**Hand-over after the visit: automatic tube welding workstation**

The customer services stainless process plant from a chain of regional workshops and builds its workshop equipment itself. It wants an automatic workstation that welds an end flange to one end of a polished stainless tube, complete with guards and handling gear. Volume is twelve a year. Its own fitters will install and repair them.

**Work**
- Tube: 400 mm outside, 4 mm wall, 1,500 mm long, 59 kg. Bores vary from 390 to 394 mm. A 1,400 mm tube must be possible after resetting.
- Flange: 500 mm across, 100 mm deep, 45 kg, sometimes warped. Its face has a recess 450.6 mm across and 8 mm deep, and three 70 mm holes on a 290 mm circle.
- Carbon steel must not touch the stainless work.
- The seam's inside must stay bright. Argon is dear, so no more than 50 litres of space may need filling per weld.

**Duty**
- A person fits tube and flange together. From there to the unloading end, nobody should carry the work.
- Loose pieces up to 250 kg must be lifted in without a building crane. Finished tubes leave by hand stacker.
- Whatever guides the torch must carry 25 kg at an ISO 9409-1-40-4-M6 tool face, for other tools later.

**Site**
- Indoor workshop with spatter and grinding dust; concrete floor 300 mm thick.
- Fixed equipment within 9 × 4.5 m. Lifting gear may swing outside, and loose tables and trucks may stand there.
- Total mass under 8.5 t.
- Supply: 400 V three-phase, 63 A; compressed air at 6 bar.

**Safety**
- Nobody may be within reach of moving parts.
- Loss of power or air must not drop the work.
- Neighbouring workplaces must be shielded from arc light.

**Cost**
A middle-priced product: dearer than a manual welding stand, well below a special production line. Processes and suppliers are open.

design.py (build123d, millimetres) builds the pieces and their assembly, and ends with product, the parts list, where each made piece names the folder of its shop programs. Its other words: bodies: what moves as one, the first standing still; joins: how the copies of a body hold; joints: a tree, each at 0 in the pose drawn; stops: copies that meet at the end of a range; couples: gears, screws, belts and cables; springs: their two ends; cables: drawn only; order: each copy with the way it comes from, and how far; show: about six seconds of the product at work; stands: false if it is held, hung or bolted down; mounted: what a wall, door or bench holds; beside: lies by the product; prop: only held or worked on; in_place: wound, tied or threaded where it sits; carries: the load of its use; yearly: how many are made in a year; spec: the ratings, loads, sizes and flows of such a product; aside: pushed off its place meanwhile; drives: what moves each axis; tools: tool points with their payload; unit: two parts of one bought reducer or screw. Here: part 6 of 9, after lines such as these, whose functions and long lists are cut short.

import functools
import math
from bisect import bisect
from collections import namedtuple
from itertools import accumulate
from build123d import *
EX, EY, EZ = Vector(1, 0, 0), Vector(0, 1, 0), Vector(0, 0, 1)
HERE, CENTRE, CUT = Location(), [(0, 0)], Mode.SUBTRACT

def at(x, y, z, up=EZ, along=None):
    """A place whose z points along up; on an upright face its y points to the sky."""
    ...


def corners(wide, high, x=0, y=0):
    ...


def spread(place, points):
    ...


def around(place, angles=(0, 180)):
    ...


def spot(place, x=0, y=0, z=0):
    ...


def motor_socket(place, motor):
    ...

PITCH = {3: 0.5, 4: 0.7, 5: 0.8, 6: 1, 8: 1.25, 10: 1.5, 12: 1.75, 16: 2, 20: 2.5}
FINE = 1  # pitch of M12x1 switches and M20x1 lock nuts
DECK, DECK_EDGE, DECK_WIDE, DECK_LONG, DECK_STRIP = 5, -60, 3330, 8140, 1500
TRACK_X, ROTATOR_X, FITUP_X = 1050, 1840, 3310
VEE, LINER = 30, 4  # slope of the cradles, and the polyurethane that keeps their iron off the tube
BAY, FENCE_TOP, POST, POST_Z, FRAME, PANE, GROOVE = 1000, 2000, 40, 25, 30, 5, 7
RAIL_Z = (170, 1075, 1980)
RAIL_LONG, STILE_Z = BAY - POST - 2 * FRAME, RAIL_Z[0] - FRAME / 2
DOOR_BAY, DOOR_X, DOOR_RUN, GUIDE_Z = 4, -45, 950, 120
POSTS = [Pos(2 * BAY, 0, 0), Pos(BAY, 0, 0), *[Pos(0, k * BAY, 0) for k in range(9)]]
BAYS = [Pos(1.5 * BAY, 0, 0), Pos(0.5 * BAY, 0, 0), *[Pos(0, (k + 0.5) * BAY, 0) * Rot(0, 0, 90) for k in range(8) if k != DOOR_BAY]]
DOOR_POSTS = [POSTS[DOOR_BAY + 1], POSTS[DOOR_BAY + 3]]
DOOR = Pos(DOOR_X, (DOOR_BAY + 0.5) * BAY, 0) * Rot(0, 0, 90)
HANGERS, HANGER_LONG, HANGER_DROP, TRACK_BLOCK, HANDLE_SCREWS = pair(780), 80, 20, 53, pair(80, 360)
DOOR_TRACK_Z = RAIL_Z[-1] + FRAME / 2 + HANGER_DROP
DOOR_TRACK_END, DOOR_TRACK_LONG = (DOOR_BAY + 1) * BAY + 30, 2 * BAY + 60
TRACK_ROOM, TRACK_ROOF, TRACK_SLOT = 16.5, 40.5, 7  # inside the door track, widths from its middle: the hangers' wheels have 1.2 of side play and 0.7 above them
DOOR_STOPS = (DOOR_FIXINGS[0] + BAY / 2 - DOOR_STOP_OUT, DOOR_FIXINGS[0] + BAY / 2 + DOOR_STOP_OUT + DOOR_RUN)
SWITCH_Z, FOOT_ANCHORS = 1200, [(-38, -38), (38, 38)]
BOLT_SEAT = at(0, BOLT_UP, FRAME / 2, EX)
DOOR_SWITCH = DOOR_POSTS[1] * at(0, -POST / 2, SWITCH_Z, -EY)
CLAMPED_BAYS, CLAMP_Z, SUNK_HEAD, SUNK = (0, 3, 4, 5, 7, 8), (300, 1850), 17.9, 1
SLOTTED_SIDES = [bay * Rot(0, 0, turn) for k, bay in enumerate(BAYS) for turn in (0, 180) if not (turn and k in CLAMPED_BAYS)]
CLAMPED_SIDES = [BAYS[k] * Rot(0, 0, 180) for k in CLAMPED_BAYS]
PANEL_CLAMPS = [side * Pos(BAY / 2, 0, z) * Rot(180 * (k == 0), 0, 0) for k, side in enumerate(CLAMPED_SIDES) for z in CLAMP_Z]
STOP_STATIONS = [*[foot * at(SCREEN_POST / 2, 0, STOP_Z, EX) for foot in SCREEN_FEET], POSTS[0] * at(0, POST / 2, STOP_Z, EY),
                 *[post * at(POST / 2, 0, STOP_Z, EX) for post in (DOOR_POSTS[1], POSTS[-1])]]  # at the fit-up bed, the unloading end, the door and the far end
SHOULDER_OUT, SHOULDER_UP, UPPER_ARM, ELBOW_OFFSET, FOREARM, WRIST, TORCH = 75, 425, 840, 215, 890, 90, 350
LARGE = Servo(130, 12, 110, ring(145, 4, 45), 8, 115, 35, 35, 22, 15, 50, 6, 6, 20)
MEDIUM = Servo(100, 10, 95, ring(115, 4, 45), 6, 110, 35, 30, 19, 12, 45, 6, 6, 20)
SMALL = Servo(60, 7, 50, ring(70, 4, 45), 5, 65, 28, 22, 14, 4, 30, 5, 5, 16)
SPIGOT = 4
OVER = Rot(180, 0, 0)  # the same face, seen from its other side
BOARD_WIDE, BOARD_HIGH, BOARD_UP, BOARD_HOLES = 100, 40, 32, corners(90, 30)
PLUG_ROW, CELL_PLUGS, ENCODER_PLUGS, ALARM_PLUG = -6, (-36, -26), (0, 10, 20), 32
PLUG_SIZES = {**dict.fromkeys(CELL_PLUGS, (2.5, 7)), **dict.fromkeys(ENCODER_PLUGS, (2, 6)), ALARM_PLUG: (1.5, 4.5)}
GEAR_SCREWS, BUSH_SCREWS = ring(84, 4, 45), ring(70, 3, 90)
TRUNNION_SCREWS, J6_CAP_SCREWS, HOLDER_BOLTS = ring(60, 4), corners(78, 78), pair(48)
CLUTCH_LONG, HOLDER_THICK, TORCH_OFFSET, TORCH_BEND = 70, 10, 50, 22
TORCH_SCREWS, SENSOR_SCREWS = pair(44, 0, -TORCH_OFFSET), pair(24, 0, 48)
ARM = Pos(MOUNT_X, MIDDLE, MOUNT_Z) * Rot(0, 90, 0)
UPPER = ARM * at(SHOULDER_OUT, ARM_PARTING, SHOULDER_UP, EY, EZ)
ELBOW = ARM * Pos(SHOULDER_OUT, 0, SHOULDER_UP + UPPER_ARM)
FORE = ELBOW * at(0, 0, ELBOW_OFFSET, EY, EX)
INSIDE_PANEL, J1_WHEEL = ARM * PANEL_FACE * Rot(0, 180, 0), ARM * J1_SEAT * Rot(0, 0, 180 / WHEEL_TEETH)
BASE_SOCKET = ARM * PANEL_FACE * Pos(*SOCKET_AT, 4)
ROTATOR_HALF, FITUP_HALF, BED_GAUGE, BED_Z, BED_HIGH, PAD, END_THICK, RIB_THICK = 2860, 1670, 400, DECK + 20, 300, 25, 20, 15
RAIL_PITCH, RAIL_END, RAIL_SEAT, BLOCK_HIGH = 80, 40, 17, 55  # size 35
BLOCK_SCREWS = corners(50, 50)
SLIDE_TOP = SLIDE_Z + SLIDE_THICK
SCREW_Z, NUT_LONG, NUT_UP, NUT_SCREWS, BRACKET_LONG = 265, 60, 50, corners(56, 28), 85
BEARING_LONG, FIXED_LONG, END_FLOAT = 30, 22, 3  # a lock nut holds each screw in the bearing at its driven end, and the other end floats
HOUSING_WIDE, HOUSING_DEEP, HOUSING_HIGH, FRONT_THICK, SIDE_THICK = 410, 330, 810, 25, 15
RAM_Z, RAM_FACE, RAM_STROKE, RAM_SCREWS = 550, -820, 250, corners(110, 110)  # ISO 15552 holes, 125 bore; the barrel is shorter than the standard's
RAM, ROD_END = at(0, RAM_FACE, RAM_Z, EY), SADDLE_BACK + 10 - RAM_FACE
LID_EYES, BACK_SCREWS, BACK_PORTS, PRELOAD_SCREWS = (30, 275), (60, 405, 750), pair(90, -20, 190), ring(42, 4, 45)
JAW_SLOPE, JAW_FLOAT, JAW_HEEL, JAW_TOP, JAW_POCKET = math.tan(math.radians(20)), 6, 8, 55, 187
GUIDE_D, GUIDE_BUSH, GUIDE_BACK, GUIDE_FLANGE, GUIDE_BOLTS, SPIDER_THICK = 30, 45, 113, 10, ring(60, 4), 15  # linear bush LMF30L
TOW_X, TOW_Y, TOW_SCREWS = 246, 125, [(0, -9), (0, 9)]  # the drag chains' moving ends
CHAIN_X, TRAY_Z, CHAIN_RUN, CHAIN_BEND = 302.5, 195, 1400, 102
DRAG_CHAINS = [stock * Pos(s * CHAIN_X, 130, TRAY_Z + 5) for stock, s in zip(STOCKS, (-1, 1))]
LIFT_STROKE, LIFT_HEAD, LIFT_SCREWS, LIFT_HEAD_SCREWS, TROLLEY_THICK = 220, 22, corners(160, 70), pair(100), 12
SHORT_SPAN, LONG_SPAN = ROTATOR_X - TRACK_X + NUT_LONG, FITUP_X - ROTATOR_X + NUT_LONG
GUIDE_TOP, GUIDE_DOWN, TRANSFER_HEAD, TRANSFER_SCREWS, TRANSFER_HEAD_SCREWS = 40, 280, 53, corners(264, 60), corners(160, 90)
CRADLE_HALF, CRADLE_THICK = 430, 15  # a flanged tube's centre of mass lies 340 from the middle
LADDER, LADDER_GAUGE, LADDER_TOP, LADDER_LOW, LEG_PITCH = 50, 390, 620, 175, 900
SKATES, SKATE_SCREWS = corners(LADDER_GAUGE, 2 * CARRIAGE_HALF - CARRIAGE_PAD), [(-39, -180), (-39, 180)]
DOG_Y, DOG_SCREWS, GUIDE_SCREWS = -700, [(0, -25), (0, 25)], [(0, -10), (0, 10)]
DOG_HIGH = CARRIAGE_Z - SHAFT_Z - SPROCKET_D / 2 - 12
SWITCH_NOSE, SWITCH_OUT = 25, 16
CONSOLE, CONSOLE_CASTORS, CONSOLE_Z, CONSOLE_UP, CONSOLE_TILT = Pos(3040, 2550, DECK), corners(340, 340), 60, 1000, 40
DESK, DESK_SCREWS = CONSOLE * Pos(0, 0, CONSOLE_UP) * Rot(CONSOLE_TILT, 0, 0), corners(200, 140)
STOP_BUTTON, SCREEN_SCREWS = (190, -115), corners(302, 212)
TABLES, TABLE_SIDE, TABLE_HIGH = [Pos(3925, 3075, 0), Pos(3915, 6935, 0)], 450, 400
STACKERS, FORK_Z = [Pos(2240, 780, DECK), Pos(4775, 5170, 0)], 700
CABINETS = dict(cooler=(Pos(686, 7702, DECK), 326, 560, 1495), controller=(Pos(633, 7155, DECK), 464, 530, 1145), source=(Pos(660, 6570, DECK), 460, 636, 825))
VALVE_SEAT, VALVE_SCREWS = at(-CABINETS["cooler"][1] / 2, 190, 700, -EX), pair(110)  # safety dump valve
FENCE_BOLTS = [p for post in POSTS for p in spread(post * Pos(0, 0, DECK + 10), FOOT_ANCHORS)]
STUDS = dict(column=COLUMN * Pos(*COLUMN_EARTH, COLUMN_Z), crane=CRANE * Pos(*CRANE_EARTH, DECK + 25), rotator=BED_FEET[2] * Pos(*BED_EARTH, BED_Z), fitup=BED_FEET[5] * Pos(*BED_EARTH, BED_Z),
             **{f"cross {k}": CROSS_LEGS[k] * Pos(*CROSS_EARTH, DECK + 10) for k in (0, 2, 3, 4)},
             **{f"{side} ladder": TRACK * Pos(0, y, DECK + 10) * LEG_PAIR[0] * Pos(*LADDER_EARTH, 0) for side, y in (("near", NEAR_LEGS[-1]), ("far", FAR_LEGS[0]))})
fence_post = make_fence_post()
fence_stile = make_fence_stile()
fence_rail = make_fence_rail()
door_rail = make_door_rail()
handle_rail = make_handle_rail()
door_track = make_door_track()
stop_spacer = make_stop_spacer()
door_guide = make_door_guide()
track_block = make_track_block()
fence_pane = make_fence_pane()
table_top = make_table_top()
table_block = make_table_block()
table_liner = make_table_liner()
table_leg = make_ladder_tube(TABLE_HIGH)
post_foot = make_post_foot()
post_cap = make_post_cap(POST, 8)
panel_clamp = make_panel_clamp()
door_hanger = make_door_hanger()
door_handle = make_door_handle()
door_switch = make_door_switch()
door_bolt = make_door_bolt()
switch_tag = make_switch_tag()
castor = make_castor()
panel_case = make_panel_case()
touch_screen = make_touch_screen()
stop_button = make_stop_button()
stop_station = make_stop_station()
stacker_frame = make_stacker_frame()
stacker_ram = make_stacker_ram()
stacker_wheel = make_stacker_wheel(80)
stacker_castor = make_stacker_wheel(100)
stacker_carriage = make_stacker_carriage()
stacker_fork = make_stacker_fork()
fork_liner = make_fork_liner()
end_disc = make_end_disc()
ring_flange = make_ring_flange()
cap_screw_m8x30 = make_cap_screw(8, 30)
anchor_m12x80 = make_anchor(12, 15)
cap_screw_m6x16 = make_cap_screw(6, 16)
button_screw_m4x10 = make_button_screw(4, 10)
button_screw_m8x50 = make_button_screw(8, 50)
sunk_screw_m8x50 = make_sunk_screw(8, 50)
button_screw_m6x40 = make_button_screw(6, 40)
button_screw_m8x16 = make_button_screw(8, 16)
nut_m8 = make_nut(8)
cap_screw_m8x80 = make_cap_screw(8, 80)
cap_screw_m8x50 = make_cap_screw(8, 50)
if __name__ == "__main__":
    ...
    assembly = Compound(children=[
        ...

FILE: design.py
        *[p * castor for p in spread(CONSOLE * Pos(0, 0, CONSOLE_Z), CONSOLE_CASTORS)],  # Castor
        DESK * Pos(0, 0, 6) * panel_case,  # Panel case-1
        DESK * Pos(0, 0, 6) * touch_screen,  # Touch screen-1
        DESK * Pos(*STOP_BUTTON, 130) * stop_button,  # Stop button-1
        *[p * button_screw_m4x10 for p in spread(DESK * Pos(0, 0, 134), SCREEN_SCREWS)],  # Button screw M4x10
        *[p * cap_screw_m6x16 for p in spread(DESK * OVER, DESK_SCREWS)],  # Cap screw M6x16
        *[p * table_leg for table in TABLES for p in spread(table, corners(TABLE_SIDE, TABLE_SIDE))],  # Table leg
        *[table * p * table_leg for table in TABLES for p in around(at(-TABLE_HIGH / 2, TABLE_SIDE / 2, TABLE_HIGH - LADDER / 2, EX), (0, 90, 180, 270))],  # Table leg
        *[p * table_block for table in TABLES for p in spread(table * Pos(0, 0, TABLE_HIGH), corners(TABLE_SIDE, TABLE_SIDE))],  # Table block
        *[table * Pos(0, 0, TABLE_HIGH) * table_top for table in TABLES],  # Table top
        *[table * Pos(0, 0, TABLE_HIGH + 10) * table_liner for table in TABLES],  # Table liner
        TABLES[0] * Pos(0, 0, TABLE_HIGH + 10 + LINER) * ring_flange,  # Ring flange-1
        TABLES[1] * Pos(0, 0, TABLE_HIGH + 10 + LINER) * Rot(0, 0, -30) * end_disc,  # End disc-1
        *[stacker * stacker_frame for stacker in STACKERS],  # Stacker frame
        *[stacker * stacker_ram for stacker in STACKERS],  # Stacker ram
        *[stacker * at(-600, y, 40, EY) * stacker_wheel for stacker in STACKERS for y in (-320, 320)],  # Stacker wheel
        *[stacker * at(275, y, 50, EY) * stacker_castor for stacker in STACKERS for y in (-240, 240)],  # Stacker castor
        *[stacker * Pos(0, 0, FORK_Z) * stacker_carriage for stacker in STACKERS],  # Stacker carriage
        *[stacker * Pos(0, y, FORK_Z) * stacker_fork for stacker in STACKERS for y in (-235, 235)],  # Stacker fork
        *[stacker * Pos(0, y, FORK_Z) * fork_liner for stacker in STACKERS for y in (-235, 235)],  # Fork liner
        *[post * Pos(0, 0, POST_Z) * fence_post for post in POSTS],  # Fence post
        *[post * Pos(0, 0, DECK) * post_foot for post in POSTS],  # Post foot
        *[post * at(0, 0, DECK + 9, -EZ) * cap_screw_m8x30 for post in POSTS],  # Cap screw M8x30
        *[p * anchor_m12x80 for p in FENCE_BOLTS],  # Anchor M12x80

        *[bay * at(-RAIL_LONG / 2, 0, RAIL_Z[0], EX) * fence_rail for bay in [*BAYS, DOOR]],  # Fence rail
        *[bay * at(0, PANE / 2, (RAIL_Z[0] + RAIL_Z[1]) / 2, -EY) * fence_pane for bay in [*BAYS, DOOR]],  # Fence pane
        *[bay * at(-RAIL_LONG / 2, 0, RAIL_Z[1], EX) * fence_rail for bay in BAYS],  # Fence rail
        DOOR * at(-RAIL_LONG / 2, 0, RAIL_Z[1], EX) * handle_rail,  # Handle rail-1
        *[bay * at(0, PANE / 2, (RAIL_Z[1] + RAIL_Z[2]) / 2, -EY) * fence_pane for bay in [*BAYS, DOOR]],  # Fence pane
        *[bay * at(-RAIL_LONG / 2, 0, RAIL_Z[2], EX) * fence_rail for bay in BAYS],  # Fence rail
        DOOR * at(-RAIL_LONG / 2, 0, RAIL_Z[2], EX) * door_rail,  # Door rail-1
        *[bay * p * fence_stile for bay in [*BAYS, DOOR] for p in around(Pos((RAIL_LONG + FRAME) / 2, 0, STILE_Z))],  # Fence stile
        *[side * at((BAY - POST) / 2 + 4, 0, z, EX) * button_screw_m8x50 for side in SLOTTED_SIDES for z in RAIL_Z],  # Button screw M8x50
        *[side * at((BAY - POST) / 2 - SUNK, 0, z, EX) * sunk_screw_m8x50 for side in CLAMPED_SIDES for z in RAIL_Z],  # Sunk screw M8x50
        *[p * panel_clamp for p in PANEL_CLAMPS],  # Panel clamp
        *[DOOR * p * sunk_screw_m8x50 for z in RAIL_Z for p in around(at((BAY - POST) / 2 - SUNK, 0, z, EX))],  # Sunk screw M8x50
        *[p * door_hanger for p in spread(DOOR * Pos(0, 0, DOOR_TRACK_Z), HANGERS)],  # Door hanger
        DOOR * at((RAIL_LONG + FRAME) / 2, -FRAME / 2, SWITCH_Z, -EY) * switch_tag,  # Switch tag-1
        DOOR * at(0, FRAME / 2, RAIL_Z[1], EY, EX) * door_handle,  # Door handle-1
        *[p * button_screw_m6x40 for p in spread(DOOR * at(0, -FRAME / 2, RAIL_Z[1], -EY), HANDLE_SCREWS)],  # Button screw M6x40
        DOOR_SWITCH * door_switch,  # Door switch-1
        DOOR_SWITCH * BOLT_SEAT * door_bolt,  # Door bolt-1
        *[p * stop_station for p in STOP_STATIONS],  # Stop station
        DOOR_POSTS[1] * at(0, 4 - POST / 2, SWITCH_Z, EY) * button_screw_m8x16,  # Button screw M8x16-1
        at(DOOR_X, DOOR_TRACK_END, GUIDE_Z, -EY) * door_guide,  # Door guide-1
        *[post * at(-POST / 2 - 4, 0, GUIDE_Z + 18, -EX) * nut_m8 for post in DOOR_POSTS],  # Nut M8
        *[post * at(4 - POST / 2, 0, GUIDE_Z + 18, EX) * button_screw_m8x16 for post in DOOR_POSTS],  # Button screw M8x16
        *[post * Pos(0, 0, FENCE_TOP) * post_cap for post in POSTS if post not in DOOR_POSTS],  # Post cap
        *[post * Pos(0, 0, FENCE_TOP) * track_block for post in DOOR_POSTS],  # Track block
        at(DOOR_X, DOOR_TRACK_END, DOOR_TRACK_Z, -EY) * door_track,  # Door track-1
        *[post * Pos(0, 0, FENCE_TOP + TRACK_BLOCK + 6) * cap_screw_m8x80 for post in DOOR_POSTS],  # Cap screw M8x80
        *[at(DOOR_X - TRACK_ROOM, DOOR_TRACK_END - y, DOOR_TRACK_Z + 22, EX) * stop_spacer for y in DOOR_STOPS],  # Stop spacer
        *[at(DOOR_X - 20, DOOR_TRACK_END - y, DOOR_TRACK_Z + 22, -EX) * cap_screw_m8x50 for y in DOOR_STOPS],  # Cap screw M8x50
        *[at(DOOR_X + 20, DOOR_TRACK_END - y, DOOR_TRACK_Z + 22, EX) * nut_m8 for y in DOOR_STOPS],  # Nut M8
    ])

RED, GREY, BLUE, ORANGE, YELLOW, DARK, GREEN, SAGE = (f"#{c} paint" for c in ("96505f", "b4b6bc", "4f7cc0", "d9954f", "d2d216", "5c5e68", "86a06c", "6f8570"))
ALU, ZINC, BRIGHT, BLACKENED, BLACK, TINTED = "anodised aluminium", "zinc steel", "polished stainless steel", "blackened steel", "black plastic", "#1747b4 clear plastic"


def run(name, first, last):
    return [f"{name}-{k}" for k in range(first, last + 1)]


def male(m, z0, z1, pitch=None):
    return [{"male": True, "d": m, "pitch": pitch or PITCH[m], "from": [0, 0, z0], "to": [0, 0, z1]}]


def female(m, points, z0, z1, place=HERE, pitch=None):
    return [{"male": False, "d": m, "pitch": pitch or PITCH[m], "from": spot(place, x, y, z0), "to": spot(place, x, y, z1)} for x, y in points]


NUT_THREADS = [{"male": False, "d": 10, "pitch": PITCH[10], "from": [x, NUT_UP, NUT_LONG / 2 + z], "to": [x, NUT_UP - 22, NUT_LONG / 2 + z]} for x, z in NUT_SCREWS]


def hinge(name, on, moves, place, span=None, **more):
    axis = [round(v, 6) for v in Plane(place).z_dir]
    return {"name": name, "type": "hinge", "on": on, "moves": moves, "at": spot(place), "axis": axis, **({"range": span} if span else {}), **more}


def slide(name, on, moves, place, span, **more):
    return {**hinge(name, on, moves, place, span, **more), "type": "slide"}


def stops(joint, *ends):
    return [{"joint": joint, "at": value, "between": [first, second]} for value, first, second in ends]


def drive(joint, fixed, moving, rated, peak, speed, brake=True):
    return {"joint": joint, "by": [fixed, moving], "rated": rated, "peak": peak, "speed": speed, "brake": brake}


def put(copies, side, travel):
    return {"put": copies, "from": [v + 0.0 for v in side], "travel": travel}


def way(link, place, *points):
    return [[link, spot(place, *p)] for p in points]


def cable(d, *ways, aside=(0, 0), finish="black rubber", bend=90):
    """A lead along these ways, with its corners rounded; aside is its place in the loom, which it leaves for its last way."""
    links, points = zip(*[(link, Vector(p)) for w in ways for link, p in w])
    legs = [b - a for a, b in zip(points, points[1:])]
    loom = len(points) - len(ways[-1])
    cuts = [0, *[min(0.48 * a.length, 0.48 * b.length, bend) for a, b in zip(legs, legs[1:])], 0]
    heading, through = legs[0].normalized(), []
    shift = Plane(at(0, 0, 0, heading)).from_local_coords(aside)
    for k, leg in enumerate(legs):
        middle, heading = (heading + leg.normalized()).normalized(), leg.normalized()
        shift -= middle * 2 * shift.dot(middle)
        ends = [(links[i], points[i] + heading * s * cuts[i] + shift * (i < loom)) for i, s in ((k, 1), (k + 1, -1))]
        through += [[link, [round(v, 1) for v in p], [round(v, 3) for v in heading]] for link, p in ends[:1 + (leg.length - cuts[k] - cuts[k + 1] > 0.1 * leg.length)]]
    return {"d": d, "finish": finish, "through": through}


ARM_AXES = [f"J{k}" for k in range(1, 7)]
RAISED_POSE, NEAR_POSE, SEAM_POSE = (-10, -50, -70, -30, 40, 50), (-59.1, -14.8, -66.4, -60.4, 46, 108.4), (-54.5, 0.6, -56.3, -51.1, 46.7, 100.3)
AIR, GAS, WELD, EARTH = "#3a4250 plastic", "#2c3a30 plastic", "#3a2a24 plastic", "#7fa020 plastic"
PLUG = BASE_SOCKET * Pos(0, 0, -6) * Rot(0, 180, 0)  # the socket's back, inside the base
J1_WAY = way("frame", ARM, (0, 0, 75), (0, 0, 215)) + way("turret", ARM, (0, 0, 310))
# Between its clips and the upper arm's ports the loom hangs in free loops, long enough to wrap round J2 and J3 at the ends of their ranges
UPPER_WAY = (way("turret", ARM, (-22, 78, 370), (-52, 36, 470), (-15, -30, 566.5), (160, -30, 566.5), (200, 30, 660), (130, 90, 770), (10, 40, 740))
             + way("upper arm", UPPER, (240, -54, 84), (284, -54, -14), (430, -68, -3), (630, -50, 0), (690, -52, 108), (600, -110, 190), (590, -250, 170), (720, -280, 120))
             + way("elbow", ELBOW, (-112, -22, -80), (-112, -22, 55)))
J4_WAY = way("elbow", ELBOW, (-90, -15, 150), (-10, 0, ELBOW_OFFSET), (200, 0, ELBOW_OFFSET)) + way("forearm", FORE, (420, 0, 0))
TORCH_WAY = way("forearm", FORE, (555, 0, 0), (562, 0, 150), (700, 60, 290), (900, 60, 310))  # a free loop for J5 and J6


def from_plug(d, *ways, aside):
    return cable(d, way("frame", PLUG, (0, 0, 0), (0, 0, 70)), J1_WAY, *ways, aside=aside)


def off_board(x):
    pitch, high = PLUG_SIZES[x]
    return way("frame", INSIDE_PANEL, *[(x + pitch / 2, BOARD_UP + PLUG_ROW, z) for z in (11.6 + high, 42)])


def floor_run(cabinet, lane, y):
    """Out of a cabinet's side, then along the floor under the track as far as y."""
    (place, wide, _, _), x, z = CABINETS[cabinet], TRACK_X - 110 + 16 * lane, DECK + 8
    side = place.position.Y - 150 + 16 * lane
    return way("frame", HERE, (place.position.X + wide / 2, side, z), (x, side, z), (x, y, z))


def across(cabinet, lane, y, x, *rise):
    return floor_run(cabinet, lane, y) + way("frame", HERE, (x, y, DECK + 8), *rise)


def chain_way(k, link, cabinet, lane, x):
    """Through a stock's drag chain, and up at the front corner of its saddle."""
    chain, back, mouth = DRAG_CHAINS[k], -220 - CHAIN_RUN / 2 - CHAIN_BEND + 16, spot(DRAG_CHAINS[k], x, 380 + x)
    return (floor_run(cabinet, lane, mouth[1]) + way("frame", chain, (x, 380 + x, DECK + 3 - TRAY_Z), (x, 170, 18), (x, back, 18), (x, back, 2 * CHAIN_BEND - 18))
            + way(link, chain, (x, 120, 2 * CHAIN_BEND - 18)))


def on_stud(name):
    return way("frame", STUDS[name], (0, 0, 22))


def behind(cabinet, y, z, x):
    """Out of a cabinet's fence side, as far as x."""
    place, wide, _, _ = CABINETS[cabinet]
    return way("frame", place, (-wide / 2, y, z), (x - place.position.X, y, z))


def into_housing(link, stock, side, port):
    x, z = BACK_PORTS[port][0], SLIDE_TOP + BACK_PORTS[port][1]
    return way(link, stock, (side * 300, 250, 500), (side * 285, -440, 470), (x, -430, z), (x, -HOUSING_DEEP + 60, z - 6))


product = {
    "name": "Automatic tube welding workstation",
    "yearly": 12,
    "pieces": {
        "Floor plate A": {"folder": "floor_plate_a", "material": "mild steel S235", "finish": RED},
        "Floor plate B": {"folder": "floor_plate_b", "material": "mild steel S235", "finish": RED},
        "Floor plate C": {"folder": "floor_plate_c", "material": "mild steel S235", "finish": RED},
        "Floor plate D": {"folder": "floor_plate_d", "material": "mild steel S235", "finish": RED},
        "Floor plate E": {"folder": "floor_plate_e", "material": "mild steel S235", "finish": RED},
        "Floor plate F": {"folder": "floor_plate_f", "material": "mild steel S235", "finish": RED},
        "Shim": {"folder": "shim", "material": "mild steel S235", "finish": ZINC},
        "Fence post": {"folder": "fence_post", "material": "aluminium 6063-T6", "finish": ALU},
        "Fence stile": {"folder": "fence_stile", "material": "aluminium 6063-T6", "finish": ALU},
        "Fence rail": {"folder": "fence_rail", "material": "aluminium 6063-T6", "finish": ALU},
        "Door rail": {"folder": "door_rail", "material": "aluminium 6063-T6", "finish": ALU},
        "Handle rail": {"folder": "handle_rail", "material": "aluminium 6063-T6", "finish": ALU},
        "Door track": {"folder": "door_track", "material": "aluminium 6063-T6", "finish": ALU},
        "Stop spacer": {"folder": "stop_spacer", "material": "mild steel S235", "finish": ZINC},
        "Screen post": {"folder": "screen_post", "material": "aluminium 6063-T6", "finish": ALU},
        "Screen wing": {"folder": "screen_wing", "material": "aluminium 6063-T6", "finish": ALU},
        "Screen beam": {"folder": "screen_beam", "material": "aluminium 6063-T6", "finish": "aluminium"},
        "Door guide": {"folder": "door_guide", "material": "aluminium 6063-T6", "finish": BLUE},
        "Track block": {"folder": "track_block", "material": "aluminium 6061-T6", "finish": BLUE},
        "Fence pane": {"folder": "fence_pane", "material": "PC", "finish": TINTED},
        "Wing pane": {"folder": "wing_pane", "material": "PC", "finish": TINTED},
        "Side pane": {"folder": "side_pane", "material": "PC", "finish": TINTED},
        "Screen foot": {"folder": "screen_foot", "material": "aluminium 6061-T6", "finish": ALU},
        "Far screen foot": {"folder": "far_screen_foot", "material": "aluminium 6061-T6", "finish": ALU},
        "Pane clip": {"folder": "pane_clip", "material": "aluminium 6061-T6", "finish": ALU},
        "Column cap": {"folder": "column_cap", "material": "mild steel S235", "finish": DARK},
        "Column foot": {"folder": "column_foot", "material": "mild steel S235", "finish": GREY},
        "Column gusset": {"folder": "column_gusset", "material": "mild steel S235", "finish": GREY},
        "Knee gusset": {"folder": "knee_gusset", "material": "mild steel S235", "finish": GREY},
        "Mounting flange": {"folder": "mounting_flange", "material": "mild steel S235", "finish": GREY},
        "Long rib": {"folder": "long_rib", "material": "mild steel S235", "finish": GREY},
        "Short rib": {"folder": "short_rib", "material": "mild steel S235", "finish": GREY},
        "Feeder cheek": {"folder": "feeder_cheek", "material": "mild steel S235", "finish": GREY},
        "Feeder plate": {"folder": "feeder_plate", "material": "mild steel S235", "finish": GREY},
        "Bed end": {"folder": "bed_end", "material": "mild steel S235", "finish": GREY},
        "Bed rib": {"folder": "bed_rib", "material": "mild steel S235", "finish": GREY},
        "Bed foot": {"folder": "bed_foot", "material": "mild steel S235", "finish": GREY},
        "Foot gusset": {"folder": "foot_gusset", "material": "mild steel S235", "finish": GREY},
        "Chain tray": {"folder": "chain_tray", "material": "mild steel S235", "finish": GREY},
        "Fitup slide": {"folder": "fitup_slide", "material": "mild steel S235", "finish": GREY},
        "Flange cradle": {"folder": "flange_cradle", "material": "mild steel S235", "finish": GREY},
        "Backrest": {"folder": "backrest", "material": "mild steel S235", "finish": GREY},
        "Backrest gusset": {"folder": "backrest_gusset", "material": "mild steel S235", "finish": GREY},
        "Tube rest": {"folder": "tube_rest", "material": "mild steel S235", "finish": GREY},
        "Carrier plate": {"folder": "carrier_plate", "material": "mild steel S235", "finish": GREY},
        "Ram plate": {"folder": "ram_plate", "material": "mild steel S235", "finish": GREY},
        "Ram gusset": {"folder": "ram_gusset", "material": "mild steel S235", "finish": GREY},
        "Stand plate": {"folder": "stand_plate", "material": "mild steel S235", "finish": GREY},
        "Roller base": {"folder": "roller_base", "material": "mild steel S235", "finish": GREY},
        "Roller cheek": {"folder": "roller_cheek", "material": "mild steel S235", "finish": GREY},
        "Cross foot": {"folder": "cross_foot", "material": "mild steel S235", "finish": GREY},
        "Screw bracket": {"folder": "screw_bracket", "material": "mild steel S235", "finish": GREY},
        "Trolley plate": {"folder": "trolley_plate", "material": "mild steel S235", "finish": GREY},
        "Cradle plate": {"folder": "cradle_plate", "material": "mild steel S235", "finish": GREY},
        "Cradle rib": {"folder": "cradle_rib", "material": "mild steel S235", "finish": GREY},
        "Trolley cradle": {"folder": "trolley_cradle", "material": "mild steel S235", "finish": GREY},
        "Ladder foot": {"folder": "ladder_foot", "material": "mild steel S235", "finish": GREY},
        "Shaft hanger": {"folder": "shaft_hanger", "material": "mild steel S235", "finish": GREY},
        "Motor shelf": {"folder": "motor_shelf", "material": "mild steel S235", "finish": GREY},
        "Stop plate": {"folder": "stop_plate", "material": "mild steel S235", "finish": GREY},
        "Switch bracket": {"folder": "switch_bracket", "material": "mild steel S235", "finish": GREY},
        "Parking cradle": {"folder": "parking_cradle", "material": "mild steel S235", "finish": GREY},
        "Carriage plate": {"folder": "carriage_plate", "material": "mild steel S235", "finish": GREY},
        "Carriage cradle": {"folder": "carriage_cradle", "material": "mild steel S235", "finish": GREY},
        "Column tube": {"folder": "column_tube", "material": "mild steel S235", "finish": GREY},
        "Cantilever": {"folder": "cantilever", "material": "mild steel S235", "finish": GREY},
        "Nut post": {"folder": "nut_post", "material": "mild steel S235", "finish": GREY},
        "Cross beam": {"folder": "cross_beam", "material": "mild steel S235", "finish": GREY},
        "Cross leg": {"folder": "cross_leg", "material": "mild steel S235", "finish": GREY},
        "Cross tie": {"folder": "cross_tie", "material": "mild steel S235", "finish": GREY},
        "Guide rung": {"folder": "guide_rung", "material": "mild steel S235", "finish": GREY},
        "Rotator beam": {"folder": "rotator_beam", "material": "mild steel S235", "finish": GREY},
        "Fitup beam": {"folder": "fitup_beam", "material": "mild steel S235", "finish": GREY},
        "Rotator pad": {"folder": "rotator_pad", "material": "mild steel S235", "finish": GREY},
        "Fitup pad": {"folder": "fitup_pad", "material": "mild steel S235", "finish": GREY},
        "Long stringer": {"folder": "long_stringer", "material": "mild steel S235", "finish": GREY},
        "Short stringer": {"folder": "short_stringer", "material": "mild steel S235", "finish": GREY},
        "Ladder leg": {"folder": "ladder_leg", "material": "mild steel S235", "finish": GREY},
        "Ladder rung": {"folder": "ladder_rung", "material": "mild steel S235", "finish": GREY},
        "Ladder brace": {"folder": "ladder_brace", "material": "mild steel S235", "finish": GREY},
        "Parking tie": {"folder": "parking_tie", "material": "mild steel S235", "finish": GREY},
        "Track bridge": {"folder": "track_bridge", "material": "mild steel S235", "finish": GREY},
        "Track stub": {"folder": "track_stub", "material": "mild steel S235", "finish": GREY},
        "Chain shaft": {"folder": "chain_shaft", "material": "hardened shaft steel", "finish": "steel"},
        "Saddle": {"folder": "saddle", "material": "mild steel S235", "finish": BLUE},
        "Housing front": {"folder": "housing_front", "material": "mild steel S235", "finish": BLUE},
        "Housing side": {"folder": "housing_side", "material": "mild steel S235", "finish": BLUE},
        "Housing gusset": {"folder": "housing_gusset", "material": "mild steel S235", "finish": BLUE},
        "Housing lid": {"folder": "housing_lid", "material": "mild steel S235", "finish": BLUE},
        "Housing back": {"folder": "housing_back", "material": "mild steel S235", "finish": BLUE},
        "Rod lug": {"folder": "rod_lug", "material": "mild steel S235", "finish": BLUE},
        "Rack top": {"folder": "rack_top", "material": "mild steel S235", "finish": BLUE},
        "Bottle bar": {"folder": "bottle_bar", "material": "mild steel S235", "finish": BLUE},
        "Rack floor": {"folder": "rack_floor", "material": "mild steel S235", "finish": BLUE},
        "Rack leg": {"folder": "rack_leg", "material": "mild steel S235", "finish": BLUE},
        "Spindle adapter": {"folder": "spindle_adapter", "material": "steel C45", "finish": BLACKENED},
        "Bearing housing": {"folder": "bearing_housing", "material": "steel C45", "finish": BLACKENED},
        "Tail spindle": {"folder": "tail_spindle", "material": "steel C45", "finish": BLACKENED},
        "Preload cap": {"folder": "preload_cap", "material": "steel C45", "finish": BLACKENED},
        "Pivot pin": {"folder": "pivot_pin", "material": "steel C45", "finish": ORANGE},
        "Faceplate": {"folder": "faceplate", "material": "mild steel S235", "finish": ZINC},
        "Arbor flange": {"folder": "arbor_flange", "material": "stainless steel 304", "finish": BRIGHT},
        "Arbor disc": {"folder": "arbor_disc", "material": "stainless steel 304", "finish": BRIGHT},
        "Arbor nose": {"folder": "arbor_nose", "material": "stainless steel 304", "finish": BRIGHT},
        "Head nose": {"folder": "head_nose", "material": "stainless steel 304", "finish": BRIGHT},
        "Purge baffle": {"folder": "purge_baffle", "material": "stainless steel 304", "finish": "stainless steel"},
        "Centring jaw": {"folder": "centring_jaw", "material": "stainless steel 420", "finish": BRIGHT},
        "Jaw spider": {"folder": "jaw_spider", "material": "aluminium 6061-T6", "finish": ALU},
        "Jaw spring": {"folder": "jaw_spring", "material": "spring steel", "finish": "steel"},
        "Arbor neck": {"folder": "arbor_neck", "material": "stainless steel 304", "finish": BRIGHT},
        "Arbor barrel": {"folder": "arbor_barrel", "material": "stainless steel 304", "finish": BRIGHT},
        "Roller": {"folder": "roller", "material": "acetal (POM)", "finish": "white plastic"},
        "Crane foot": {"folder": "crane_foot", "material": "mild steel S235", "finish": ORANGE},
        "Crane gusset": {"folder": "crane_gusset", "material": "mild steel S235", "finish": ORANGE},
        "Crane cap": {"folder": "crane_cap", "material": "mild steel S235", "finish": ORANGE},
        "Pivot bracket": {"folder": "pivot_bracket", "material": "mild steel S235", "finish": ORANGE},
        "Stop bracket": {"folder": "stop_bracket", "material": "mild steel S235", "finish": ORANGE},
        "Slew stop": {"folder": "slew_stop", "material": "mild steel S235", "finish": ORANGE},
        "Mast end": {"folder": "mast_end", "material": "mild steel S235", "finish": ORANGE},
        "Boom web": {"folder": "boom_web", "material": "mild steel S235", "finish": ORANGE},
        "Boom knee": {"folder": "boom_knee", "material": "mild steel S235", "finish": ORANGE},
        "Knee rib": {"folder": "knee_rib", "material": "mild steel S235", "finish": ORANGE},
        "Knee strap": {"folder": "knee_strap", "material": "mild steel S235", "finish": ORANGE},
        "Boom stop": {"folder": "boom_stop", "material": "mild steel S235", "finish": ORANGE},
        "Console foot": {"folder": "console_foot", "material": "mild steel S235", "finish": ORANGE},
        "Console weight": {"folder": "console_weight", "material": "mild steel S235", "finish": ORANGE},
        "Console plate": {"folder": "console_plate", "material": "mild steel S235", "finish": ORANGE},
        "Table top": {"folder": "table_top", "material": "mild steel S235", "finish": ORANGE},
        "Table block": {"folder": "table_block", "material": "mild steel S235", "finish": ORANGE},
        "Crane post": {"folder": "crane_post", "material": "mild steel S235", "finish": ORANGE},
        "Boom mast": {"folder": "boom_mast", "material": "mild steel S235", "finish": ORANGE},
        "Boom flange": {"folder": "boom_flange", "material": "mild steel S235", "finish": ORANGE},
        "Console post": {"folder": "console_post", "material": "mild steel S235", "finish": ORANGE},
        "Festoon arm": {"folder": "festoon_arm", "material": "mild steel S235", "finish": ORANGE},
        "Festoon rail": {"folder": "festoon_rail", "material": "mild steel S235", "finish": ORANGE},
        "Table leg": {"folder": "table_leg", "material": "mild steel S235", "finish": ORANGE},
        "Pivot bush": {"folder": "pivot_bush", "material": "phosphor bronze", "finish": "bronze"},
        "Arm base": {"folder": "arm_base", "material": "cast iron", "finish": DARK},
        "Turret": {"folder": "turret", "material": "cast iron", "finish": YELLOW},
        "Upper arm": {"folder": "upper_arm", "material": "aluminium A356", "finish": YELLOW},
        "Elbow housing": {"folder": "elbow_housing", "material": "aluminium A356", "finish": YELLOW},
        "Forearm": {"folder": "forearm", "material": "aluminium A356", "finish": YELLOW},
        "Wrist frame": {"folder": "wrist_frame", "material": "aluminium A356", "finish": DARK},
        "Forearm cover": {"folder": "forearm_cover", "material": "PA12", "finish": YELLOW},
        "Motor hood": {"folder": "motor_hood", "material": "PA12", "finish": YELLOW},
        "Cable guard": {"folder": "cable_guard", "material": "PA12", "finish": YELLOW},
        "Belt cover": {"folder": "belt_cover", "material": "PA12", "finish": DARK},
        "Cable cover": {"folder": "cable_cover", "material": "PA12", "finish": DARK},
        "Wrist cap": {"folder": "wrist_cap", "material": "PA12", "finish": DARK},
        "Shoulder cap": {"folder": "shoulder_cap", "material": "aluminium 6061-T6", "finish": YELLOW},
        "Elbow cap": {"folder": "elbow_cap", "material": "aluminium 6061-T6", "finish": YELLOW},
        "Dress plate": {"folder": "dress_plate", "material": "mild steel S235", "finish": ZINC},
        "Motor plate": {"folder": "motor_plate", "material": "mild steel S235", "finish": ZINC},
        "Belt lid": {"folder": "belt_lid", "material": "mild steel S235", "finish": "#7d8088 paint"},
        "Bearing carrier": {"folder": "bearing_carrier", "material": "aluminium 6061-T6", "finish": "aluminium"},
        "Connector plate": {"folder": "connector_plate", "material": "mild steel S235", "finish": "black paint"},
        "Hose bush": {"folder": "hose_bush", "material": "aluminium 6061-T6", "finish": ALU},
        "Wrist adapter": {"folder": "wrist_adapter", "material": "aluminium 6061-T6", "finish": ALU},
        "Cable sleeve": {"folder": "cable_sleeve", "material": "steel C45", "finish": BLACKENED},
        "Trunnion": {"folder": "trunnion", "material": "steel C45", "finish": BLACKENED},
        "Centre gear": {"folder": "centre_gear", "material": "alloy steel 42CrMo4", "finish": BLACKENED},
        "Pinion": {"folder": "pinion", "material": "alloy steel 42CrMo4", "finish": BLACKENED},
        "Idle cheek": {"folder": "idle_cheek", "material": "aluminium 6061-T6", "finish": DARK},
        "Wrist housing": {"folder": "wrist_housing", "material": "aluminium 6061-T6", "finish": DARK},
        "Torch holder": {"folder": "torch_holder", "material": "aluminium 6061-T6", "finish": ALU},
        "Battery board": {"folder": "battery_board", "material": "FR4", "finish": "green"},
        "Post foot": {"bought": "floor bracket for 40 x 40 profile", "finish": "aluminium", "material": "aluminium", "grams": 620},
        "Post cap": {"bought": "end cap 40 x 40", "finish": BLACK, "material": "PA6", "grams": 7},
        "Panel clamp": {"bought": "guard panel clamp for slot 8, with hammer-head bolt", "finish": ZINC, "material": "steel", "grams": 95},
        "Screen cap": {"bought": "end cap 80 x 80", "finish": BLACK, "material": "PA6", "grams": 28},
        "Door hanger": {"bought": "four-wheel door hanger M8", "finish": ZINC, "material": "steel", "grams": 240, "threads": male(8, -HANGER_DROP, -HANGER_DROP - 14)},
        "Door handle": {"bought": "door handle with grip bar", "finish": "chrome", "material": "aluminium", "grams": 190, "threads": female(6, HANDLE_SCREWS, 0, 14)},
        "Door switch": {"bought": "two-channel coded guard-locking switch 24 V, 1000 N, with bistable solenoid bolt and escape release", "finish": "red plastic", "material": "PA6", "grams": 160, "threads": female(8, CENTRE, 0, 15)},
        "Door bolt": {"bought": "two-channel coded guard-locking switch 24 V, 1000 N, with bistable solenoid bolt and escape release", "finish": ZINC, "material": "steel", "grams": 13},
        "Switch tag": {"bought": "coded tag for the guard switch, with groove clamp", "finish": BLACK, "material": "PA6", "grams": 25},
        "Scanner": {"bought": "safety laser scanner 24 V, 5 m, on floor bracket", "finish": "#3c3f44 paint", "material": "aluminium", "grams": 1300},
        "Earth stud": {"bought": "earth stud M8 with toothed washer", "finish": "brass", "material": "brass", "grams": 30, "threads": male(8, 0, -9)},
        "Wire feeder": {"bought": "four-roll wire feeder 42 V with 5 kg spool", "finish": "#2b2d31 paint", "material": "steel", "grams": 12000},
        "Rotator rail": {"bought": "linear guide size 35 with scrapers", "finish": "steel", "material": "steel", "grams": 13100},
        "Fitup rail": {"bought": "linear guide size 35 with scrapers", "finish": "steel", "material": "steel", "grams": 8060},
        "Cross rail": {"bought": "linear guide size 35 with scrapers", "finish": "steel", "material": "steel", "grams": 18100},
        "Rail block": {"bought": "linear guide size 35 with scrapers", "finish": "steel", "material": "steel", "grams": 1500, "threads": female(8, BLOCK_SCREWS, BLOCK_HIGH, BLOCK_HIGH - 16)},
        "Setting screw": {"bought": "lead screw Tr30x6 with housed bronze nut and wipers", "finish": "steel", "material": "steel", "grams": 1900, "threads": male(20, -END_THICK - BEARING_LONG, -END_THICK - BEARING_LONG - 8, FINE)},
        "Fitup screw": {"bought": "lead screw Tr30x6 with housed bronze nut and wipers", "finish": "steel", "material": "steel", "grams": 4400, "threads": male(20, -END_THICK - BEARING_LONG, -END_THICK - BEARING_LONG - 8, FINE)},
        "Lead nut": {"bought": "lead screw Tr30x6 with housed bronze nut and wipers", "finish": "bronze", "material": "bronze", "grams": 2700, "threads": NUT_THREADS},
        "Short ball screw": {"bought": "ball screw 30 x 5 with housed nut and wipers", "finish": "steel", "material": "steel", "grams": 4900, "threads": male(20, SHORT_SPAN + RIB_THICK + FIXED_LONG, SHORT_SPAN + RIB_THICK + FIXED_LONG + 8, FINE)},
        "Long ball screw": {"bought": "ball screw 30 x 5 with housed nut and wipers", "finish": "steel", "material": "steel", "grams": 8500, "threads": male(20, LONG_SPAN + RIB_THICK + FIXED_LONG, LONG_SPAN + RIB_THICK + FIXED_LONG + 8, FINE)},
        "Ball nut": {"bought": "ball screw 30 x 5 with housed nut and wipers", "finish": "steel", "material": "steel", "grams": 2500, "threads": NUT_THREADS},
        "Flange bearing": {"bought": "two-bolt flange bearing unit ISO 3228 size 204, 20 bore", "finish": "#3c3f44 paint", "material": "cast iron", "grams": 560},
        "Support bearing": {"bought": "floating bearing unit for a ball screw end, 20 bore", "finish": BLACKENED, "material": "steel", "grams": 520},
        "Thrust bearing": {"bought": "flanged angular contact thrust bearing unit, 20 bore, 26 kN", "finish": "#3c3f44 paint", "material": "steel", "grams": 640},
        "Axle bearing": {"bought": "two-bolt flange bearing unit ISO 3228 size 205, 25 bore", "finish": "#3c3f44 paint", "material": "cast iron", "grams": 620},
        "Motor bracket": {"bought": "fixed bearing unit with 60 mm motor flange", "finish": BLACKENED, "material": "steel", "grams": 1500, "threads": female(5, SMALL.holes, BRACKET_LONG, BRACKET_LONG - 12)},
        "Coupling": {"bought": "clamp coupling 14 / 17", "finish": "aluminium", "material": "aluminium", "grams": 120},
        "Lock nut": {"bought": "self-locking shaft nut M20x1", "finish": BLACKENED, "material": "steel", "grams": 20, "threads": female(20, CENTRE, 0, 6, pitch=FINE)},
        "Proximity switch": {"bought": "inductive proximity switch M12x1 24 V", "finish": "nickel", "material": "brass", "grams": 30, "threads": male(12, 0, -14, FINE)},
        "Track switch": {"bought": "inductive proximity switch M12x1 24 V, 60 long, 8 mm range", "finish": ZINC, "material": "brass", "grams": 35, "threads": male(12, 0, -SWITCH_NOSE, FINE)},
        "Drag chain": {"bought": "closed drag chain 90 x 35, R100", "finish": "#55575b plastic", "material": "PA6", "grams": 3600},
        "Chain end": {"bought": "moving end bracket for drag chain 90 x 35", "finish": ZINC, "material": "steel", "grams": 450, "threads": female(6, TOW_SCREWS, 0, -12)},
        "Ram barrel": {"bought": "air cylinder 125 x 250 with stroke adjuster, spring-applied rod lock with hand release, and two position switches", "finish": "aluminium", "material": "aluminium", "grams": 11000, "threads": female(12, RAM_SCREWS, 0, -22)},
        "Ram rod": {"bought": "air cylinder 125 x 250 with stroke adjuster, spring-applied rod lock with hand release, and two position switches", "finish": "chrome", "material": "steel", "grams": 4200, "threads": female(16, CENTRE, ROD_END, ROD_END - 28)},
        "Carrier grip": {"bought": "grip rod 16 x 150, M10", "finish": BRIGHT, "material": "steel", "grams": 240, "threads": male(10, 0, -15)},
        "Bearing cup": {"bought": "tapered roller bearing 32012", "finish": "steel", "material": "steel", "grams": 250},
        "Bearing cone": {"bought": "tapered roller bearing 32012", "finish": "steel", "material": "steel", "grams": 340},
        "Purge union": {"bought": "rotary union for purge gas, M16", "finish": BRIGHT, "material": "stainless steel", "grams": 550, "threads": male(16, 16, 0)},
        "Jaw bush": {"bought": "flanged linear ball bush LMF30L", "finish": "steel", "material": "steel", "grams": 750},
        "Jaw shaft": {"bought": "hardened linear shaft 30 x 178, both ends tapped M12", "finish": "steel", "material": "steel", "grams": 940, "threads": female(12, CENTRE, JAW_TOP + SPIGOT, JAW_TOP + SPIGOT - 26) + female(12, CENTRE, -GUIDE_BACK - JAW_FLOAT, 26 - GUIDE_BACK - JAW_FLOAT)},
        "Jaw washer": {"bought": "wide washer 44 x 13.5 x 4", "finish": ZINC, "material": "steel", "grams": 43},
        "Earth brush": {"bought": "sprung brass earth contact 500 A on insulated base", "finish": "brass", "material": "brass", "grams": 900},
        "Eye bolt": {"bought": "eye bolt DIN 580 M8", "finish": ZINC, "material": "steel", "grams": 60, "threads": male(8, 0, -18)},
        "Shoulder screw": {"bought": "shoulder screw ISO 7379 20 x 40, M16", "finish": BLACKENED, "material": "steel", "grams": 200, "threads": male(16, 0, -18)},
        "Lift body": {"bought": "guided air cylinder 63 x 220 with 35 mm ball-bushed rods, spring-applied rod lock and two position switches", "finish": "aluminium", "material": "aluminium", "grams": 7500, "threads": female(8, LIFT_SCREWS, 0, -18)},
        "Lift ram": {"bought": "guided air cylinder 63 x 220 with 35 mm ball-bushed rods, spring-applied rod lock and two position switches", "finish": "chrome", "material": "steel", "grams": 6400, "threads": female(10, LIFT_HEAD_SCREWS, LIFT_HEAD, 4)},
        "Transfer body": {"bought": "guided air cylinder 80 x 220 on two size 30 ball rails, with spring-applied rod lock and position switches", "finish": ALU, "material": "aluminium", "grams": 11000},
        "Transfer ram": {"bought": "guided air cylinder 80 x 220 on two size 30 ball rails, with spring-applied rod lock and position switches", "finish": "steel", "material": "steel", "grams": 6800, "threads": female(10, TRANSFER_HEAD_SCREWS, TRANSFER_HEAD, GUIDE_TOP + 1)},
        "Skate": {"bought": "roller skate with eight flanged rollers", "finish": "steel", "material": "steel", "grams": 4500, "threads": female(8, SKATE_SCREWS, 0, -18)},
        "Buffer": {"bought": "rubber buffer 30 x 20, M8", "finish": "black rubber", "material": "rubber", "grams": 25, "threads": male(8, 0, -11)},
        "Slew buffer": {"bought": "polyurethane buffer 50 x 25, M10", "finish": "black rubber", "material": "polyurethane", "grams": 90, "threads": male(10, 0, -18)},
        "Sprocket": {"bought": "sprocket 08B, 27 teeth, with taper clamp bush 25", "finish": BLACKENED, "material": "steel", "grams": 600},
        "Carriage chain": {"bought": "roller chain 08B, 686 links", "finish": "nickel", "material": "steel", "grams": 6000},
        "Drive chain": {"bought": "roller chain 08B, 286 links", "finish": "nickel", "material": "steel", "grams": 2500},
        "Chain guide": {"bought": "chain guide 08B", "finish": "#d9d4b4 plastic", "material": "HDPE", "grams": 55},
        "Chain anchor": {"bought": "chain anchor 08B with tension bolt", "finish": ZINC, "material": "steel", "grams": 560, "threads": female(8, DOG_SCREWS, DOG_HIGH, DOG_HIGH - 18)},
        "Tube liner": {"bought": "polyurethane strip 15 x 4 x 220", "finish": BLACK, "material": "polyurethane", "grams": 16},
        "Flange liner": {"bought": "polyurethane strip 15 x 4 x 310", "finish": BLACK, "material": "polyurethane", "grams": 22},
        "Backrest liner": {"bought": "polyurethane half ring 486 x 440 x 4", "finish": BLACK, "material": "polyurethane", "grams": 80},
        "Table liner": {"bought": "polyurethane sheet 366 x 466 x 4", "finish": BLACK, "material": "polyurethane", "grams": 800},
        "Fork liner": {"bought": "polyurethane strip 70 x 4 x 840", "finish": BLACK, "material": "polyurethane", "grams": 280},
        "Latch body": {"bought": "turn-and-draw compression latch M20 with T-handle and self-locking cam", "finish": BRIGHT, "material": "stainless steel", "grams": 130, "threads": male(20, 0, CRADLE_THICK)},
        "Latch pawl": {"bought": "turn-and-draw compression latch M20 with T-handle and self-locking cam", "finish": BRIGHT, "material": "stainless steel", "grams": 130},
        "Latch handle": {"bought": "turn-and-draw compression latch M20 with T-handle and self-locking cam", "finish": BLACK, "material": "PA6", "grams": 40},
        "Gearmotor": {"bought": "geared motor 400 V 550 W with 50:1 worm, brake and multi-turn absolute encoder", "finish": BLUE, "material": "aluminium", "grams": 15000},
        "Gearmotor shaft": {"bought": "geared motor 400 V 550 W with 50:1 worm, brake and multi-turn absolute encoder", "finish": "steel", "material": "steel", "grams": 1700},
        "Hoist trolley": {"bought": "electric chain hoist 250 kg 400 V with brake, motor trolley and radio control", "finish": SAGE, "material": "steel", "grams": 24000},
        "Trolley cheek": {"bought": "electric chain hoist 250 kg 400 V with brake, motor trolley and radio control", "finish": SAGE, "material": "steel", "grams": 9000},
        "Hoist": {"bought": "electric chain hoist 250 kg 400 V with brake, motor trolley and radio control", "finish": SAGE, "material": "steel", "grams": 30000},
        "Hoist hook": {"bought": "electric chain hoist 250 kg 400 V with brake, motor trolley and radio control", "finish": SAGE, "material": "steel", "grams": 2000},
        "Castor": {"bought": "levelling castor 44, M10 stem", "finish": "#44464a paint", "material": "steel", "grams": 200, "threads": male(10, 0, 11)},
        "Panel case": {"bought": "operator panel case with handles and terminal strip", "finish": "aluminium", "material": "aluminium", "grams": 9000, "threads": female(6, DESK_SCREWS, 0, 14) + female(4, SCREEN_SCREWS, 124, 114)},
        "Touch screen": {"bought": "touch screen 15 inch 24 V with panel clamps", "finish": "#8794b4 plastic", "material": "glass", "grams": 2200},
        "Stop button": {"bought": "two-channel emergency stop button 22 mm with clamp nut", "finish": "red plastic", "material": "PA6", "grams": 60},
        "Stop station": {"bought": "two-channel emergency stop station 24 V, with groove clamp", "finish": "red plastic", "material": "PC", "grams": 190},
        "Gas bottle": {"bought": "argon bottle 40 l with regulator and flowmeter", "finish": "#b9babd paint", "material": "steel", "grams": 58000},
        "Thumb screw": {"bought": "knurled thumb screw DIN 464 M8x16", "finish": ZINC, "material": "steel", "grams": 58, "threads": male(8, 0, -16)},
        "Cooler cabinet": {"bought": "transformer, cooler and valve cabinet 400 V with main switch, fuses, two hoist contactors, fan and gland plates", "finish": GREY, "material": "steel", "grams": 120000, "threads": female(6, VALVE_SCREWS, 0, -12, VALVE_SEAT)},
        "Dump valve": {"bought": "two-channel monitored safety dump valve 24 V, G1/2, with soft start and silencer", "finish": ALU, "material": "aluminium", "grams": 2000},
        "Control cabinet": {"bought": "robot controller 400 V with nine servo amplifiers, inverter, PLC, stop relay, safety relay, breakers, fan and gland plates", "finish": GREY, "material": "steel", "grams": 140000},
        "Welding source": {"bought": "welding source 400 V, 500 A, with gas valve, fan and thermal cut-out", "finish": GREY, "material": "steel", "grams": 65000},
        "Stacker frame": {"bought": "hand stacker 500 kg with self-locking hydraulic actuator", "finish": GREEN, "material": "steel", "grams": 95000},
        "Stacker ram": {"bought": "hand stacker 500 kg with self-locking hydraulic actuator", "finish": "steel", "material": "steel", "grams": 18000},
        "Stacker wheel": {"bought": "hand stacker 500 kg with self-locking hydraulic actuator", "finish": BLACK, "material": "PA6", "grams": 400},
        "Stacker castor": {"bought": "hand stacker 500 kg with self-locking hydraulic actuator", "finish": BLACK, "material": "PA6", "grams": 600},
        "Stacker carriage": {"bought": "hand stacker 500 kg with self-locking hydraulic actuator", "finish": "#d0a040 paint", "material": "steel", "grams": 30000},
        "Stacker fork": {"bought": "hand stacker 500 kg with self-locking hydraulic actuator", "finish": "#b03434 paint", "material": "steel", "grams": 11000},
        "Work tube": {"bought": "stainless tube 400 x 4 x 1500", "finish": "chrome", "material": "stainless steel 304", "grams": 59000, "prop": True},
        "End flange": {"bought": "stainless end flange 500 x 100, hollow", "finish": BRIGHT, "material": "stainless steel 304", "grams": 45000, "prop": True},
        "Purge dam": {"bought": "foam purge dam for a 392 bore, with vent and pull cord", "finish": "grey plastic", "material": "foam", "grams": 300, "prop": True},
        "End disc": {"bought": "stainless end disc 470 x 15", "finish": BRIGHT, "material": "stainless steel 304", "grams": 19000, "prop": True},
        "Ring flange": {"bought": "stainless ring flange 500 x 400", "finish": BRIGHT, "material": "stainless steel 304", "grams": 50000, "prop": True},
        "Centre shaft": {"bought": "hollow cycloidal reducer RV-120C, 36.75:1", "finish": "steel", "material": "steel", "grams": 2000, "threads": female(5, GEAR_SCREWS, -22, -14)},
        "Large input gear": {"bought": "cycloidal reducer RV-125N, 121:1", "finish": "steel", "material": "steel", "grams": 450},

        "Medium input gear": {"bought": "cycloidal reducer RV-42N, 126:1", "finish": "steel", "material": "steel", "grams": 350},
        "J4 wave generator": {"bought": "hollow strain wave reducer size 32, 50:1", "finish": "steel", "material": "steel", "grams": 900},
        "J5 wave generator": {"bought": "strain wave reducer size 25, 50:1", "finish": "steel", "material": "steel", "grams": 300, "threads": female(5, CENTRE, SMALL.reach, 11)},
        "J6 wave generator": {"bought": "strain wave reducer size 20, 50:1", "finish": "steel", "material": "steel", "grams": 180},
        "Small pulley": {"bought": "toothed pulley HTD 5M, 24 teeth, keyed", "finish": "aluminium", "material": "aluminium", "grams": 45},
        "Large pulley": {"bought": "toothed pulley HTD 5M, 36 teeth, keyed", "finish": "aluminium", "material": "aluminium", "grams": 110},
        "Hollow pulley": {"bought": "toothed pulley HTD 5M, 36 teeth, clamp hub 45", "finish": "aluminium", "material": "aluminium", "grams": 70},
        "J4 belt": {"bought": "toothed belt HTD 390-5M-15", "finish": "black rubber", "material": "rubber", "grams": 24},
        "Idler hub": {"bought": "eccentric belt tension roller 26 x 18", "finish": "steel", "material": "steel", "grams": 35},
        "Idler roller": {"bought": "eccentric belt tension roller 26 x 18", "finish": "steel", "material": "steel", "grams": 38},
        "J5 belt": {"bought": "toothed belt HTD 450-5M-15", "finish": "black rubber", "material": "rubber", "grams": 27},
        "Guard washer": {"bought": "wide washer 22 x 6.6 x 2", "finish": ZINC, "material": "steel", "grams": 5},
        "Pinion washer": {"bought": "shaft end washer 28 x 6.6 x 3", "finish": BLACKENED, "material": "steel", "grams": 14},
        "Wrist bearing outer": {"bought": "BEARING 6805"},
        "Wrist bearing inner": {"bought": "BEARING 6805"},
        "Pulley bearing outer": {"bought": "BEARING 6809"},
        "Pulley bearing inner": {"bought": "BEARING 6809"},
        "Large motor seal": {"bought": "ORING 110x2"},
        "Medium motor seal": {"bought": "ORING 95x2"},
        "Grease plug": {"bought": "ISO4026 M10x10"},
        "Gas plug": {"bought": "ISO4026 M10x10"},
        "Spring pin": {"bought": "spring pin ISO 8752 8 x 40", "finish": BLACKENED, "material": "spring steel", "grams": 9},
        "Stop pin": {"bought": "axis stop pin M16 with polyurethane sleeve 24 x 42", "finish": BLACKENED, "material": "steel", "grams": 150, "threads": male(16, 0, -24)},
        "Dowel 8x20": {"bought": "spring pin ISO 8752 8 x 20", "finish": BLACKENED, "material": "spring steel", "grams": 4.5},
        "Dowel 6x16": {"bought": "spring pin ISO 8752 6 x 16", "finish": BLACKENED, "material": "spring steel", "grams": 2},
        "Dowel 4x12": {"bought": "spring pin ISO 8752 4 x 12", "finish": BLACKENED, "material": "spring steel", "grams": 0.7},
        "Shaft seal": {"bought": "shaft seal DIN 3760 48 x 62 x 8, NBR", "finish": "black rubber", "material": "NBR rubber", "grams": 20},
        "Loom tube": {"bought": "flanged cable protection tube 33 x 29 x 175", "finish": BLACK, "material": "PA6", "grams": 42},
        "Loom liner": {"bought": "nylon bush 36 x 33 x 8", "finish": BLACK, "material": "PA6", "grams": 1.3},
        "Port liner": {"bought": "nylon cable bush 52 x 49 x 9", "finish": BLACK, "material": "PA6", "grams": 2.4},
        "Cheek liner": {"bought": "nylon cable bush 26 x 23 x 12", "finish": BLACK, "material": "PA6", "grams": 1.5},
        "Trunnion liner": {"bought": "nylon cable bush 16 x 13 x 20", "finish": BLACK, "material": "PA6", "grams": 1.5},
        "Housing grommet": {"bought": "rubber grommet 32 for a 3 wall", "finish": "black rubber", "material": "rubber", "grams": 4},
        "Console grommet": {"bought": "rubber grommet 40 for a 12 wall", "finish": "black rubber", "material": "rubber", "grams": 9},
        "Blanking plug": {"bought": "rubber blanking grommet 40", "finish": "black rubber", "material": "rubber", "grams": 12},
        "Clutch": {"bought": "torch collision clutch with 24 V switch, for ISO 9409-1-40-4-M6", "finish": "#3c3f44 paint", "material": "aluminium", "grams": 680, "threads": female(6, HOLDER_BOLTS, CLUTCH_LONG, CLUTCH_LONG - 13)},
        "Torch": {"bought": "water-cooled push-pull robot welding torch 500 A with 42 V wire drive, 22 degree neck", "finish": "copper", "material": "copper", "grams": 1900},
        "Seam sensor": {"bought": "laser seam tracker 24 V", "finish": "aluminium", "material": "aluminium", "grams": 450, "threads": female(5, SENSOR_SCREWS, 0, 12)},
        "Battery holder": {"bought": "clip holder for two C cells with leads", "finish": BLACK, "material": "PA6", "grams": 35},
        "Cell": {"bought": "primary lithium cell ER26500 3.6 V", "finish": "#1c78c0 plastic", "material": "steel", "grams": 52},
        "Socket": {"bought": "keyed heavy connector pair for motor power and encoders", "finish": "#8a8d92 paint", "material": "aluminium", "grams": 170},
        "Large plug": {"bought": "keyed hybrid servo plug with screw ring, 40 A peak", "finish": BLACK, "material": "PA6", "grams": 70, "threads": male(LARGE.plug, 0, -8, FINE)},
        "Small plug": {"bought": "keyed low hybrid servo plug with screw ring, 9 A peak", "finish": BLACK, "material": "PA6", "grams": 12, "threads": male(SMALL.plug, 0, -8, FINE)},
        "Cable clip": {"bought": "split cable clamp 22 with M8 stud", "finish": BLACK, "material": "PA6", "grams": 25, "threads": male(8, 0, -11)},
        "Hose holder": {"bought": "split hose pack holder 32 on a 100 post, M8", "finish": BLACKENED, "material": "steel", "grams": 150, "threads": male(8, 0, -11)},
        "Standoff": {"bought": "hexagon standoff M3x10, male and female", "finish": "brass", "material": "brass", "grams": 2, "threads": male(3, 0, -4) + female(3, CENTRE, 10, 3)},
        "Large motor stator": {"bought": "AC servo motor 200 V 2.7 kW, 12 N m, 4500 rpm, with 24 V brake and absolute encoder", "finish": "#8e9199 paint", "material": "steel", "grams": 7400, "threads": female(LARGE.plug, CENTRE, 0, -9, motor_socket(HERE, LARGE), FINE)},
        "Large motor rotor": {"bought": "AC servo motor 200 V 2.7 kW, 12 N m, 4500 rpm, with 24 V brake and absolute encoder", "finish": "steel", "material": "steel", "grams": 3300, "threads": female(LARGE.end_screw, CENTRE, LARGE.reach, LARGE.reach - 19)},
        "Large motor brake": {"bought": "AC servo motor 200 V 2.7 kW, 12 N m, 4500 rpm, with 24 V brake and absolute encoder", "finish": "#8e9199 paint", "material": "steel", "grams": 2200},
        "Large motor encoder": {"bought": "AC servo motor 200 V 2.7 kW, 12 N m, 4500 rpm, with 24 V brake and absolute encoder", "finish": "#c01818 plastic", "material": "PA6", "grams": 400},
        "Medium motor stator": {"bought": "AC servo motor 200 V 1.5 kW, 4.8 N m, 6000 rpm, with 24 V brake and absolute encoder", "finish": "#26272a paint", "material": "steel", "grams": 3400, "threads": female(MEDIUM.plug, CENTRE, 0, -9, motor_socket(HERE, MEDIUM), FINE)},
        "Medium motor rotor": {"bought": "AC servo motor 200 V 1.5 kW, 4.8 N m, 6000 rpm, with 24 V brake and absolute encoder", "finish": "steel", "material": "steel", "grams": 1500, "threads": female(MEDIUM.end_screw, CENTRE, MEDIUM.reach, MEDIUM.reach - 19)},
        "Medium motor brake": {"bought": "AC servo motor 200 V 1.5 kW, 4.8 N m, 6000 rpm, with 24 V brake and absolute encoder", "finish": "#26272a paint", "material": "steel", "grams": 1000},
        "Medium motor encoder": {"bought": "AC servo motor 200 V 1.5 kW, 4.8 N m, 6000 rpm, with 24 V brake and absolute encoder", "finish": "#c01818 plastic", "material": "PA6", "grams": 250},
        "Small motor stator": {"bought": "AC servo motor 200 V 400 W, 1.27 N m, 6000 rpm, with 24 V brake and absolute encoder", "finish": "#26272a paint", "material": "steel", "grams": 750, "threads": female(SMALL.plug, CENTRE, 0, -9, motor_socket(HERE, SMALL), FINE)},
        "Small motor rotor": {"bought": "AC servo motor 200 V 400 W, 1.27 N m, 6000 rpm, with 24 V brake and absolute encoder", "finish": "steel", "material": "steel", "grams": 350, "threads": female(SMALL.end_screw, CENTRE, SMALL.reach, SMALL.reach - 19)},
        "Small motor brake": {"bought": "AC servo motor 200 V 400 W, 1.27 N m, 6000 rpm, with 24 V brake and absolute encoder", "finish": "#26272a paint", "material": "steel", "grams": 400},
